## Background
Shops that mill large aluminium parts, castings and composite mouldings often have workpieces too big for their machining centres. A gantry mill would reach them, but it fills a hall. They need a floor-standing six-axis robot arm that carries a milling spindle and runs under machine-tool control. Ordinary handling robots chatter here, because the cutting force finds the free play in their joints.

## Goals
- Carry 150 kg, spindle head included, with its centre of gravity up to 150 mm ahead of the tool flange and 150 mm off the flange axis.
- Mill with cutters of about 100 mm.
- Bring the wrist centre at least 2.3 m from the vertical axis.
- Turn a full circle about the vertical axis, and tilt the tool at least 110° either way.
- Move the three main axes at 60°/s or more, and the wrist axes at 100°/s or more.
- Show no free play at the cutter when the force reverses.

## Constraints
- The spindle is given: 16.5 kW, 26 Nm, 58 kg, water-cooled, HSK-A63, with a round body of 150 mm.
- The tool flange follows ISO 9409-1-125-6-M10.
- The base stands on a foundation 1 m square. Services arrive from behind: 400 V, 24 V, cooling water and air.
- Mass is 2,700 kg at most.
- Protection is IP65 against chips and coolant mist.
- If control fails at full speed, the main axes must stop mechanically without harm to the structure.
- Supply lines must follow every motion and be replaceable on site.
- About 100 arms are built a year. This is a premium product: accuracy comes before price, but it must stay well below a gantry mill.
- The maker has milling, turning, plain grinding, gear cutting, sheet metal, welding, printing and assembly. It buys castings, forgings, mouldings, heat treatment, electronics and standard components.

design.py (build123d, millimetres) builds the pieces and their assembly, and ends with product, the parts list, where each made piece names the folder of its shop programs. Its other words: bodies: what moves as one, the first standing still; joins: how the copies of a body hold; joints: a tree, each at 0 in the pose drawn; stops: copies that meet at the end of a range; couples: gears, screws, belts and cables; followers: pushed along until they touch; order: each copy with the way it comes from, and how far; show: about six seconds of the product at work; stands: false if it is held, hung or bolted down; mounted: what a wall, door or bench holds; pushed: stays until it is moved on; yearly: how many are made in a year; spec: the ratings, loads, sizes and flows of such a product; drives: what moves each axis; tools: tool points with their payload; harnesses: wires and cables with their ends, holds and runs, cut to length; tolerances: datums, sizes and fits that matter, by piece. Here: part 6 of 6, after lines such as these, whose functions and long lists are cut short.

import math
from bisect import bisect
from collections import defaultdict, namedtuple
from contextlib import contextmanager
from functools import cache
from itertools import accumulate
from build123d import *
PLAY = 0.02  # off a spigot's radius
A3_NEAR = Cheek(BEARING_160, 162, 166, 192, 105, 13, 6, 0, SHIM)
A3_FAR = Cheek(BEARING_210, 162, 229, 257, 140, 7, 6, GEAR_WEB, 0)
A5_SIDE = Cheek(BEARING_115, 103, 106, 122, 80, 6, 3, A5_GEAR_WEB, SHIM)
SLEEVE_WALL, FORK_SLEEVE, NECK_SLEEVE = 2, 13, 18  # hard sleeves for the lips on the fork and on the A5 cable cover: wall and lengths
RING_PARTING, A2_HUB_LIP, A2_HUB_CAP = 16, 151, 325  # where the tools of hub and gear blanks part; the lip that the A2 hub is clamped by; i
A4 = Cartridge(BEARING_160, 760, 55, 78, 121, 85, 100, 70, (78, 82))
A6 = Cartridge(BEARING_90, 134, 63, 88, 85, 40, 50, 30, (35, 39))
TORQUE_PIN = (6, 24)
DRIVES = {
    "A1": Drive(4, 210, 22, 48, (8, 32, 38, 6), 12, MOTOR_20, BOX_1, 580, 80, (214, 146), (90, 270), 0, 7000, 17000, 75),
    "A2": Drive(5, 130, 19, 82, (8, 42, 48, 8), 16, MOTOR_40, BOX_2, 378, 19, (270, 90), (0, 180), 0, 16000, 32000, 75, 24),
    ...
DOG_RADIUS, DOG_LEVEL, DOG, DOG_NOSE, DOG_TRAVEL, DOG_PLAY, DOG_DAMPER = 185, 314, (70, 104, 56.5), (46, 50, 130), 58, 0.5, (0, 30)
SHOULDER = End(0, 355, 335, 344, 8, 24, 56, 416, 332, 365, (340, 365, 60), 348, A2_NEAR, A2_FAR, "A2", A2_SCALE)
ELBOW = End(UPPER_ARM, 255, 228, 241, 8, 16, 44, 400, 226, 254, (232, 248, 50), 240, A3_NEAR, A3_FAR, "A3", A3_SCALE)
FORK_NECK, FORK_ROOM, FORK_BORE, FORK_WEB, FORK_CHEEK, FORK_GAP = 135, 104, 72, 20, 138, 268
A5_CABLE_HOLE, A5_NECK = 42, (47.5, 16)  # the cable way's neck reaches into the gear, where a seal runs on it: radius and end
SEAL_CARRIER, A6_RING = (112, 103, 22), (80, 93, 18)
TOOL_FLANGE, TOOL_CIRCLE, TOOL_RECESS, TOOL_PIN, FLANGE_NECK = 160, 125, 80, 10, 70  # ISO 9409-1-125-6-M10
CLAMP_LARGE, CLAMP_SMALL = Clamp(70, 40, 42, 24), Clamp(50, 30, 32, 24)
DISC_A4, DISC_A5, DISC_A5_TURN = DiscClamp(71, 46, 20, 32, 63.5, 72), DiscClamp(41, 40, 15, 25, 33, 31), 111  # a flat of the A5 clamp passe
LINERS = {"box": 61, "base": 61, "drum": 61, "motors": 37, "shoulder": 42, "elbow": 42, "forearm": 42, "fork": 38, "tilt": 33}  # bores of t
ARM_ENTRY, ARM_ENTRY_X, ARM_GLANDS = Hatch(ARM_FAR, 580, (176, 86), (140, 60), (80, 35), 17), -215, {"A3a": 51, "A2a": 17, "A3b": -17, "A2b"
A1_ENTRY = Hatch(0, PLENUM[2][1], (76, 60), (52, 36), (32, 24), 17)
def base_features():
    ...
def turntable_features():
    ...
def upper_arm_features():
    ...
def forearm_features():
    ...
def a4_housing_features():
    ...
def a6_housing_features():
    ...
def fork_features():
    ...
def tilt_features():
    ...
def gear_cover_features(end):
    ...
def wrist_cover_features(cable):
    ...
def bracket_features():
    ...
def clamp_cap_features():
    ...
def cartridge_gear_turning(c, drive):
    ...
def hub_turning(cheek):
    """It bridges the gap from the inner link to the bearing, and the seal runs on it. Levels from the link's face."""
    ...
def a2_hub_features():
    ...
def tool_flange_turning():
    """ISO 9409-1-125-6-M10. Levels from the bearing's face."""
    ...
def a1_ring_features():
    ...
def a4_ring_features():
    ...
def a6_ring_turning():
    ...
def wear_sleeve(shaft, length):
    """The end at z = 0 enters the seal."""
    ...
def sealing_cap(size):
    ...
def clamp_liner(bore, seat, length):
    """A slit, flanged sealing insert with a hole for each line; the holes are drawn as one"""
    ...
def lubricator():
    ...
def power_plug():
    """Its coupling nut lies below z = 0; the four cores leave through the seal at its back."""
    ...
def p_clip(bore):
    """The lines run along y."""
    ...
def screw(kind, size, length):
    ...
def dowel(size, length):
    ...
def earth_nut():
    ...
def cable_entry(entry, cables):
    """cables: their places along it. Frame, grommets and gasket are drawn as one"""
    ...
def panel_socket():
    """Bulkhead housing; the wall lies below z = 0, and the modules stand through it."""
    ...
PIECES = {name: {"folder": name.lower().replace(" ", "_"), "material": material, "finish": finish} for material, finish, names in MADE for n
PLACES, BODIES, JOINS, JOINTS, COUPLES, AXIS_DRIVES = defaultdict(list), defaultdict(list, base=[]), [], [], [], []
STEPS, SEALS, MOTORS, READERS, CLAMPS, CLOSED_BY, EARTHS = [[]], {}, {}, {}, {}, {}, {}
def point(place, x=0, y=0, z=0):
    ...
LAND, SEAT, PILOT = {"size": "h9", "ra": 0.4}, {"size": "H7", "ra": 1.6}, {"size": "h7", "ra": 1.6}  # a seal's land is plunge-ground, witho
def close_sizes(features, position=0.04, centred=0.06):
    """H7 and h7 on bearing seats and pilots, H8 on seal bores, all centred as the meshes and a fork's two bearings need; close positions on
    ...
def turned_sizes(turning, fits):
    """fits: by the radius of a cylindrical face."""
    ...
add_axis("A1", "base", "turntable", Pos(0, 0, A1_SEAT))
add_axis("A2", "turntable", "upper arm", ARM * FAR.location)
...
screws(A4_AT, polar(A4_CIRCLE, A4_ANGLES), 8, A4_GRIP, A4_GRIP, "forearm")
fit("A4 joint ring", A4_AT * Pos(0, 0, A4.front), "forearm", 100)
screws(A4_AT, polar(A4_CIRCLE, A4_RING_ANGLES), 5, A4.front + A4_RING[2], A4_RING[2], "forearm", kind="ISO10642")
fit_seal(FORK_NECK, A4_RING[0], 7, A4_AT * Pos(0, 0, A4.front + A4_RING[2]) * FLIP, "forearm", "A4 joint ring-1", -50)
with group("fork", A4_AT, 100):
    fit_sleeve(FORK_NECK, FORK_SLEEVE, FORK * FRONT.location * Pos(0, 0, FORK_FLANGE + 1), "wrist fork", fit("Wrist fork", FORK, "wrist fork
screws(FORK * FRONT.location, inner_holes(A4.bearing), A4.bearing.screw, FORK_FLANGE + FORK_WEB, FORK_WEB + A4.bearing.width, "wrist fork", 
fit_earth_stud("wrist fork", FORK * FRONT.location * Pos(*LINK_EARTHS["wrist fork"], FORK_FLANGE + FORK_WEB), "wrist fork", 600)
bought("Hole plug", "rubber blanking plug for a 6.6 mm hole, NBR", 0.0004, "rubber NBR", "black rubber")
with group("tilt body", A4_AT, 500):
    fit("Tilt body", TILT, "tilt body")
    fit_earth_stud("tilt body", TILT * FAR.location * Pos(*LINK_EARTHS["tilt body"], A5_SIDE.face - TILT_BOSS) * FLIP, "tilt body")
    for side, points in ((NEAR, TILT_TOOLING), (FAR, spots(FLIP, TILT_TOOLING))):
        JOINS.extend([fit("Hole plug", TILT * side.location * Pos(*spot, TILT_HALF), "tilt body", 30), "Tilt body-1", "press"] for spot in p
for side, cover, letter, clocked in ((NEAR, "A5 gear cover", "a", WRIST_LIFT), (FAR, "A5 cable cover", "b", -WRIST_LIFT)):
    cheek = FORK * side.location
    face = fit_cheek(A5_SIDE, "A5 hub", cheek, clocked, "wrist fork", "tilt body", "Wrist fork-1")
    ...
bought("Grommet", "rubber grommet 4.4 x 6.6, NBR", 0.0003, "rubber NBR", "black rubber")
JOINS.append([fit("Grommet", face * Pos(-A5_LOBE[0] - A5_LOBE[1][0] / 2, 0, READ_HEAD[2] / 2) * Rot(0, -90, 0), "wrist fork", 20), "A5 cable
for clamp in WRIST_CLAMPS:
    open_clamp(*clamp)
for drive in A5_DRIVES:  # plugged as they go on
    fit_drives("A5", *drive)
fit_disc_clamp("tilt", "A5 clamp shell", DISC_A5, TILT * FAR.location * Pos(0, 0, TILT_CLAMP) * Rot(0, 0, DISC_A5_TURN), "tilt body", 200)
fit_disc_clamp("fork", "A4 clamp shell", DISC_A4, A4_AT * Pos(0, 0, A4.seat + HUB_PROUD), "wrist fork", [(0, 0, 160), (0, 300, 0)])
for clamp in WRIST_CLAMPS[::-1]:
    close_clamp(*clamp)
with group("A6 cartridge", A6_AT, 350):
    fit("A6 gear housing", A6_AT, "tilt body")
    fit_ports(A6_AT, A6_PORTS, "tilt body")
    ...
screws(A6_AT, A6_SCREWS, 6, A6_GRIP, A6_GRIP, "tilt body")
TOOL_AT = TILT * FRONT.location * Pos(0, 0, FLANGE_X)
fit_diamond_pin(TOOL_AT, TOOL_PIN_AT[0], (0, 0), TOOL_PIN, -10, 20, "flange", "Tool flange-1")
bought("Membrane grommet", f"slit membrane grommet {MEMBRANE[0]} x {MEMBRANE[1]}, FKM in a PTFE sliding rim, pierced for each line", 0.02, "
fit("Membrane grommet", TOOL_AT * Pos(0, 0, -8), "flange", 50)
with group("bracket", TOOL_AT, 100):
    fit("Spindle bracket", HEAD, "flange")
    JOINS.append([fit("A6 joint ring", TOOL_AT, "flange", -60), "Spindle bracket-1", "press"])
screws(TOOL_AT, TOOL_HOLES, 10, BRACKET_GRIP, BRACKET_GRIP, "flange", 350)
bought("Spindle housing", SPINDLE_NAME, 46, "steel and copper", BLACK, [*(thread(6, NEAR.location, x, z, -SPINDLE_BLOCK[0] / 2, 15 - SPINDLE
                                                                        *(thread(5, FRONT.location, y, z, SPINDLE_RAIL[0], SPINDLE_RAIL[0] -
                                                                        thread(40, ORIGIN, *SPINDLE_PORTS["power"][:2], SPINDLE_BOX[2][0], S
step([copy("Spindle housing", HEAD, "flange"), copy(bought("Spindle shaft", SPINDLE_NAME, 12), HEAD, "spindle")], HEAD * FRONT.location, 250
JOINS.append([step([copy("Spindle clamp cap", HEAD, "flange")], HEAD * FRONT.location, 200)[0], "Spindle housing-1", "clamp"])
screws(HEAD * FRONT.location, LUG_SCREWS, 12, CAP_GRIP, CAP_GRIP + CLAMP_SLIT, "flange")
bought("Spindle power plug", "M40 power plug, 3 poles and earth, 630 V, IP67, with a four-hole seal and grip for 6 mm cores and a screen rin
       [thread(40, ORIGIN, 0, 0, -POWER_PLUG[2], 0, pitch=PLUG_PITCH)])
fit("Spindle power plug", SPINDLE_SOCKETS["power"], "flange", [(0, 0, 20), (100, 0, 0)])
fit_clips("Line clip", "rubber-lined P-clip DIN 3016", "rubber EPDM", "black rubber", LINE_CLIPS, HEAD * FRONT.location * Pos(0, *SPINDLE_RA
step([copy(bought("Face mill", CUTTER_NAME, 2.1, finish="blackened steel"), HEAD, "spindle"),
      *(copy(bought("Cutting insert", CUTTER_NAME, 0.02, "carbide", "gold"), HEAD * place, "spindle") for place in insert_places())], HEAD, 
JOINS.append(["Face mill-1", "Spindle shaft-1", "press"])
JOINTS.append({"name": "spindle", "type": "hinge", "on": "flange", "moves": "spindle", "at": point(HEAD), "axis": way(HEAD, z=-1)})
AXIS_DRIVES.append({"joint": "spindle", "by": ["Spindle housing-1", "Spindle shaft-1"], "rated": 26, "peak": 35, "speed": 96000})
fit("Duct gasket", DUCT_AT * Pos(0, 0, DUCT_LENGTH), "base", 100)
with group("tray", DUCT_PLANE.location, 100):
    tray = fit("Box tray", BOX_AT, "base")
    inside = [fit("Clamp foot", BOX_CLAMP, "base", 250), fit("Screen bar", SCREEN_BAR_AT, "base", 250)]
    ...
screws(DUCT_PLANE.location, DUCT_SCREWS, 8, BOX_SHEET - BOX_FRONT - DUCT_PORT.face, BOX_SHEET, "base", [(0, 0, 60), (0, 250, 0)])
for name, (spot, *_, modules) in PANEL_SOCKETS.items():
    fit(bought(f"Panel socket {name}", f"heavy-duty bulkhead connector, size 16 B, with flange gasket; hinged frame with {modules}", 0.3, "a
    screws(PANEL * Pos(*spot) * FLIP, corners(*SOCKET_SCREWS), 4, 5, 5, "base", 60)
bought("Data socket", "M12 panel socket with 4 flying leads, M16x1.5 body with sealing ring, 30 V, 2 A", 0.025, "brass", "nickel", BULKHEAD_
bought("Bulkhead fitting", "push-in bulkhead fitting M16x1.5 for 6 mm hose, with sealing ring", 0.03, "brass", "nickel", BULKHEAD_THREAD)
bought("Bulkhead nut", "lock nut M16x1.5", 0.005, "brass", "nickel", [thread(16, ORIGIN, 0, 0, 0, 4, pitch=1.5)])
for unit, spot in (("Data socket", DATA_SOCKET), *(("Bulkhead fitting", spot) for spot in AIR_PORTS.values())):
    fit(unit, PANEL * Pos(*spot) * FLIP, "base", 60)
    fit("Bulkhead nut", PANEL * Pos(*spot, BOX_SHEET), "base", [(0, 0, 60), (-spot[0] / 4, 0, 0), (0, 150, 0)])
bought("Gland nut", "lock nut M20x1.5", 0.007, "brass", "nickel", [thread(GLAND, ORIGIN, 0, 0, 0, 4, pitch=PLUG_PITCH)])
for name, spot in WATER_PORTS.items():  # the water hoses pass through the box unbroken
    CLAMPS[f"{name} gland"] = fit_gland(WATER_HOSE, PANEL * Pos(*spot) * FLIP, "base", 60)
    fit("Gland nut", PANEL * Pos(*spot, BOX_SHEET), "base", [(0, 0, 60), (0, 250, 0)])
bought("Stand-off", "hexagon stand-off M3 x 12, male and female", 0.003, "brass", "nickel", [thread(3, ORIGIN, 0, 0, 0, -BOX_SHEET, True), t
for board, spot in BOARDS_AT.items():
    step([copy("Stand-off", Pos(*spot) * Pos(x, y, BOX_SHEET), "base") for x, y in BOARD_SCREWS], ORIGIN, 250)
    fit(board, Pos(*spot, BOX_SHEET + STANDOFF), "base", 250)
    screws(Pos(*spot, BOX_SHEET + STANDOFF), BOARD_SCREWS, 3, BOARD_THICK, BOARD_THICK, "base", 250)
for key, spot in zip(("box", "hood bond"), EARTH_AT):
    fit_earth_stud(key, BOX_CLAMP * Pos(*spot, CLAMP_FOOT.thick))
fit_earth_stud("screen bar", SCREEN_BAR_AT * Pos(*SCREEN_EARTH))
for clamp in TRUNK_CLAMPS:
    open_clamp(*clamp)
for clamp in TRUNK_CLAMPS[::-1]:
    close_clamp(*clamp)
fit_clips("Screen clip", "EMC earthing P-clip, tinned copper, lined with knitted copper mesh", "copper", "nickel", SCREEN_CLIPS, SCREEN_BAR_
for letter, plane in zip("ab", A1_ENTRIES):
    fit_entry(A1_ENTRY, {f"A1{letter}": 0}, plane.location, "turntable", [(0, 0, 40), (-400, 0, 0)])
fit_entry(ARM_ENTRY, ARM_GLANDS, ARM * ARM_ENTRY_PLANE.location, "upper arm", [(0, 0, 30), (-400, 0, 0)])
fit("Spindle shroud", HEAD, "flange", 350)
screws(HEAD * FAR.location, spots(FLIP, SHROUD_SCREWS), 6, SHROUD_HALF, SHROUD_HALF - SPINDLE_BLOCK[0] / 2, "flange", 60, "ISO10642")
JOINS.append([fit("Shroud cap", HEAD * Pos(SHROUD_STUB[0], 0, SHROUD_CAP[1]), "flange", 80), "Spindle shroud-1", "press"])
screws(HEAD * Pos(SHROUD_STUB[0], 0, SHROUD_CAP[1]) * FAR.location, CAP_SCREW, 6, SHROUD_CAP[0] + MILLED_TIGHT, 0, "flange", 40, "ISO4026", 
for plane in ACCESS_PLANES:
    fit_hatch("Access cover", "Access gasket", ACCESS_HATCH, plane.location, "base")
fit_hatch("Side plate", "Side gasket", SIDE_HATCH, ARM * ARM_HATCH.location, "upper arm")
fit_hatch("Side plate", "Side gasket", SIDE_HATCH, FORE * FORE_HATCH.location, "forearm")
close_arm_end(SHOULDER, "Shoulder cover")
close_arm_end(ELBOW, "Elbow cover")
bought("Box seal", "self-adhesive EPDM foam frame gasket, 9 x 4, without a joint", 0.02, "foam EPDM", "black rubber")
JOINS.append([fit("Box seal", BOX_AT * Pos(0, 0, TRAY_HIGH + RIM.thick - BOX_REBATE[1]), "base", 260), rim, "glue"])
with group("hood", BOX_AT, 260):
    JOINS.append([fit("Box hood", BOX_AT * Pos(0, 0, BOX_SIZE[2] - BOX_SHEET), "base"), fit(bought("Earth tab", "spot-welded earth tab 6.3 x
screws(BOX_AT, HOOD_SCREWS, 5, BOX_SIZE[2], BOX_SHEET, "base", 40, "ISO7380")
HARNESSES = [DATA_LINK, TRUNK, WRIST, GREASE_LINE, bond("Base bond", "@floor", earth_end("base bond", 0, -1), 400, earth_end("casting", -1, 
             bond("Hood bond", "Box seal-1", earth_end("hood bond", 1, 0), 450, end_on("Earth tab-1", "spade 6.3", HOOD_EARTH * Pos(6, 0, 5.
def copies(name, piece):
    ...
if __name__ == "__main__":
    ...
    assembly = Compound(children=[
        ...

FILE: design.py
        *copies("Sealing cap 325", sealing_cap(A2_HUB_CAP)),  # Sealing cap 325
        *copies("Lubricator", lubricator()),  # Lubricator
        *copies("Wear sleeve 270", wear_sleeve(FORK_NECK, FORK_SLEEVE)),  # Wear sleeve 270
        *copies("Wear sleeve 95", wear_sleeve(A5_NECK[0], NECK_SLEEVE)),  # Wear sleeve 95
        *copies("Clamp liner 42", clamp_liner(LINERS["elbow"], CLAMP_SMALL.bore, CLAMP_SMALL.wide)),  # Clamp liner 42
        *copies("Clamp liner 33", clamp_liner(LINERS["tilt"], DISC_A5.bore, DISC_A5.thick)),  # Clamp liner 33
        *copies("Spindle power plug", power_plug()),  # Spindle power plug
        *copies("Line clip 16", p_clip(16)),  # Line clip 16
        *copies("Line clip 20", p_clip(20)),  # Line clip 20
        *copies("Line clip 6", p_clip(6)),  # Line clip 6
        *copies("Panel socket X5", panel_socket()),  # Panel socket X5
        *copies("Clamp liner 61", clamp_liner(LINERS["box"], CLAMP_LARGE.bore, CLAMP_LARGE.wide)),  # Clamp liner 61
        *copies("Clamp liner 37", clamp_liner(LINERS["motors"], CLAMP_SMALL.bore, CLAMP_SMALL.wide)),  # Clamp liner 37
        *copies("Screen clip 45", p_clip(45)),  # Screen clip 45
        *copies("Screen clip 30", p_clip(30)),  # Screen clip 30
        *copies("Screen clip 20", p_clip(20)),  # Screen clip 20
        *copies("Screen clip 13", p_clip(13)),  # Screen clip 13
        *copies("Cable entry 76", cable_entry(A1_ENTRY, {"A1": 0})),  # Cable entry 76
        *copies("Cable entry 176", cable_entry(ARM_ENTRY, ARM_GLANDS)),  # Cable entry 176
        *copies("Cap screw M4x16", screw("ISO4762", 4, 16)),  # Cap screw M4x16
        *copies("Cap screw M16x120", screw("ISO4762", 16, 120)),  # Cap screw M16x120
        *copies("Cap screw M16x80", screw("ISO4762", 16, 80)),  # Cap screw M16x80
        *copies("Countersunk screw M6x30", screw("ISO10642", 6, 30)),  # Countersunk screw M6x30
        *copies("Cap screw M12x25 with thread lock", screw("ISO4762", 12, 25)),  # Cap screw M12x25 with thread lock
        *copies("Cap screw M10x65", screw("ISO4762", 10, 65)),  # Cap screw M10x65
        *copies("Cap screw M8x25", screw("ISO4762", 8, 25)),  # Cap screw M8x25
        *copies("Cap screw M12x50", screw("ISO4762", 12, 50)),  # Cap screw M12x50
        *copies("Cap screw M12x120", screw("ISO4762", 12, 120)),  # Cap screw M12x120
        *copies("Cap screw M8x30", screw("ISO4762", 8, 30)),  # Cap screw M8x30
        *copies("Dowel 10x40", dowel(10, 40)),  # Dowel 10x40
        *copies("Cap screw M16x30 with thread lock", screw("ISO4762", 16, 30)),  # Cap screw M16x30 with thread lock
        *copies("Cap screw M10x25", screw("ISO4762", 10, 25)),  # Cap screw M10x25
        *copies("Cap screw M12x180", screw("ISO4762", 12, 180)),  # Cap screw M12x180
        *copies("Cap screw M10x40", screw("ISO4762", 10, 40)),  # Cap screw M10x40
        *copies("Cap screw M10x90", screw("ISO4762", 10, 90)),  # Cap screw M10x90
        *copies("Button screw M8x16 with thread lock", screw("ISO7380", 8, 16)),  # Button screw M8x16 with thread lock
        *copies("Cap screw M6x80", screw("ISO4762", 6, 80)),  # Cap screw M6x80
        *copies("Cap screw M5x20", screw("ISO4762", 5, 20)),  # Cap screw M5x20
        *copies("Dowel 6x16", dowel(6, 16)),  # Dowel 6x16
        *copies("Dowel 6x24", dowel(*TORQUE_PIN)),  # Dowel 6x24
        *copies("Cap screw M8x80", screw("ISO4762", 8, 80)),  # Cap screw M8x80
        *copies("Countersunk screw M5x30", screw("ISO10642", 5, 30)),  # Countersunk screw M5x30
        *copies("Cap screw M5x30", screw("ISO4762", 5, 30)),  # Cap screw M5x30
        *copies("Cap screw M10x70", screw("ISO4762", 10, 70)),  # Cap screw M10x70
        *copies("Cap screw M8x90", screw("ISO4762", 8, 90)),  # Cap screw M8x90
        *copies("Cap screw M6x20", screw("ISO4762", 6, 20)),  # Cap screw M6x20
        *copies("Cap screw M6x55", screw("ISO4762", 6, 55)),  # Cap screw M6x55
        *copies("Cap screw M8x50", screw("ISO4762", 8, 50)),  # Cap screw M8x50
        *copies("Cap screw M8x55", screw("ISO4762", 8, 55)),  # Cap screw M8x55
        *copies("Button screw M6x12 with thread lock", screw("ISO7380", 6, 12)),  # Button screw M6x12 with thread lock
        *copies("Cap screw M5x65", screw("ISO4762", 5, 65)),  # Cap screw M5x65
        *copies("Cap screw M6x30", screw("ISO4762", 6, 30)),  # Cap screw M6x30
        *copies("Cap screw M12x70", screw("ISO4762", 12, 70)),  # Cap screw M12x70
        *copies("Countersunk screw M6x25", screw("ISO10642", 6, 25)),  # Countersunk screw M6x25
        *copies("Set screw M6x6", screw("ISO4026", 6, 6)),  # Set screw M6x6
        *copies("Earth nut", earth_nut()),  # Earth nut
        *copies("Countersunk screw M8x20", screw("ISO10642", 8, 20)),  # Countersunk screw M8x20
        *copies("Countersunk screw M6x16", screw("ISO10642", 6, 16)),  # Countersunk screw M6x16
        *copies("Cap screw M8x16", screw("ISO4762", 8, 16)),  # Cap screw M8x16
        *copies("Cap screw M4x10", screw("ISO4762", 4, 10)),  # Cap screw M4x10
        *copies("Cap screw M3x6", screw("ISO4762", 3, 6)),  # Cap screw M3x6
        *copies("Countersunk screw M5x16", screw("ISO10642", 5, 16)),  # Countersunk screw M5x16
        *copies("Countersunk screw M5x70", screw("ISO10642", 5, 70)),  # Countersunk screw M5x70
        *copies("Set screw M6x16", screw("ISO4026", 6, 16)),  # Set screw M6x16
        *copies("Countersunk screw M5x60", screw("ISO10642", 5, 60)),  # Countersunk screw M5x60
        *copies("Button screw M5x10", screw("ISO7380", 5, 10)),  # Button screw M5x10
        *copies("Cap screw M5x16", screw("ISO4762", 5, 16)),  # Cap screw M5x16
        *copies("Cap screw M16x90", screw("ISO4762", 16, 90)),  # Cap screw M16x90
        *copies("Cap screw M12x110", screw("ISO4762", 12, 110)),  # Cap screw M12x110
        *copies("Cap screw M12x140", screw("ISO4762", 12, 140)),  # Cap screw M12x140
        *copies("Cap screw M10x80", screw("ISO4762", 10, 80)),  # Cap screw M10x80
        *copies("Countersunk screw M4x10", screw("ISO10642", 4, 10)),  # Countersunk screw M4x10
        *copies("Cap screw M10x110", screw("ISO4762", 10, 110)),  # Cap screw M10x110
        *copies("Cap screw M6x110", screw("ISO4762", 6, 110)),  # Cap screw M6x110
        *copies("Cap screw M5x25", screw("ISO4762", 5, 25)),  # Cap screw M5x25
        *copies("Cap screw M12x45", screw("ISO4762", 12, 45)),  # Cap screw M12x45
        *copies("Cap screw M4x12", screw("ISO4762", 4, 12)),  # Cap screw M4x12
        *copies("Cap screw M6x16", screw("ISO4762", 6, 16)),  # Cap screw M6x16
        *copies("Cap screw M6x70", screw("ISO4762", 6, 70)),  # Cap screw M6x70
        *copies("Cap screw M6x90", screw("ISO4762", 6, 90)),  # Cap screw M6x90
    ])

product = {
    "name": "Six-axis industrial machining robot arm",
    "yearly": 100,

    "pieces": PIECES,
    "bodies": dict(BODIES),
    "joins": JOINS,
    "joints": JOINTS,
    "couples": COUPLES,
    "followers": [{"joint": "stop dog", "between": ["A1 stop dog-1", "Turntable-1"], "pushed": True}],
    "stops": [{"joint": "stop dog", "at": side * DOG_TRAVEL, "between": [damper, "Base-1"]} for damper, side in zip(DOG_DAMPERS, (-1, 1))],
    "drives": AXIS_DRIVES,
    "tools": [{"on": "Tool flange-1", "at": point(TOOL_AT), "payload_kg": 150}],  # an estimate; the spindle head is part of it, but is counted on top
    "order": STEPS[0],
    # Supply, from the cabinet: 400 V from twelve servo modules (A2 20 A on the 40 A contacts of X1, A1 and A3 12 A on its 16 A contacts; A4 and A5 4 A, A6 2.5 A through X2)
    # and from the spindle module (30 A, X3); 24 V, 8 A for the brakes (X3; fuses of 12 A, and 3 A an axis); 24 V, 0.3 A for the
    # encoder board (data socket), which makes 5 V, 0.9 A for the six read heads. One hybrid cable takes power, brake and encoder (X4, X5) to each motor.
    # Box, hood, floor plate, base, screen bar and every link up to the tilt body have an earth stud; the spindle earths the head. In the arm all 400 V cores lie in earthed screens.
    # The cabinet's stop is of category 1: the motors brake, the brakes close, and only then the torque goes off. Each of three things closes them:
    # the axis's high-side switch, the common low-side switch (both are read back), and the cabinet's two safety contactors in the 24 V.
    # Without the cabinet, a hand-held release unit with its own 24 V plugs into X3 and lifts one axis's brakes at a time.
    "harnesses": HARNESSES,
    "tolerances": {"Base": close_sizes(base_features(), centred=0.16), "Turntable": close_sizes(turntable_features(), centred=0.16),
                   "A1 joint ring": close_sizes(a1_ring_features(), centred=0.16), "Upper arm": close_sizes(upper_arm_features(), centred=0.16),
                   "A2 gear cover": close_sizes(gear_cover_features(SHOULDER), centred=0.12), "A3 gear cover": close_sizes(gear_cover_features(ELBOW), centred=0.12),
                   "Forearm": close_sizes(forearm_features(), 0.08, 0.12), "A4 gear housing": close_sizes(a4_housing_features()), "Wrist fork": close_sizes(fork_features(), 0.06, 0.08),
                   "A5 gear cover": close_sizes(wrist_cover_features(False)), "A5 cable cover": close_sizes(wrist_cover_features(True)),
                   "Tilt body": close_sizes(tilt_features()), "A6 gear housing": close_sizes(a6_housing_features()), "A4 joint ring": close_sizes(a4_ring_features()),
                   "Tool flange": turned_sizes(tool_flange_turning(), {TOOL_RECESS / 2: SEAT, TOOL_FLANGE / 2: {"size": "h8"}, FLANGE_NECK: LAND, A6.bearing.bore / 2 - PLAY: PILOT}),
                   "Spindle bracket": close_sizes(bracket_features()), "Spindle clamp cap": close_sizes(clamp_cap_features()),
                   "A6 joint ring": turned_sizes(a6_ring_turning(), {A6_RING[0]: SEAT}), "A2 hub": close_sizes(a2_hub_features()),
                   **{name: turned_sizes(hub_turning(cheek), {cheek.hub: LAND}) for name, cheek in (("A3 drive hub", A3_FAR), ("A3 support hub", A3_NEAR), ("A5 hub", A5_SIDE))},
                   **{f"{axis} ring gear": turned_sizes(cartridge_gear_turning(c, DRIVES[axis]), {c.hub: LAND, c.bearing.bore / 2 - PLAY: PILOT}) for axis, c in (("A4", A4), ("A6", A6))},
                   "together": [["Upper arm", "A2 gear cover"], ["Upper arm", "A3 gear cover"]]},  # the shear pins' holes
    "stands": False,
    "mounted": ["Base-1"],  # on eight M24 anchors, which belong to the floor
    "show": [{"move": {"A1": 35, "A2": 30, "A3": -12, "A5": 20, "spindle": 720}, "seconds": 1.5},
             {"move": {"A1": -35, "A2": 36, "A3": -20, "A5": 22, "spindle": 2880}, "seconds": 2, "steady": True},
             {"move": {"A1": -20, "A2": 15, "A3": -25, "A4": 90, "A5": 60, "A6": -200, "spindle": 4320}, "seconds": 1.6},
             {"move": {"A1": 0, "A2": 0, "A3": 0, "A4": 0, "A5": 0, "A6": 0, "spindle": 5040}, "seconds": 1.6}],
    "spec": {"grams": 2380000, "volts": 400, "ip": 65},
}
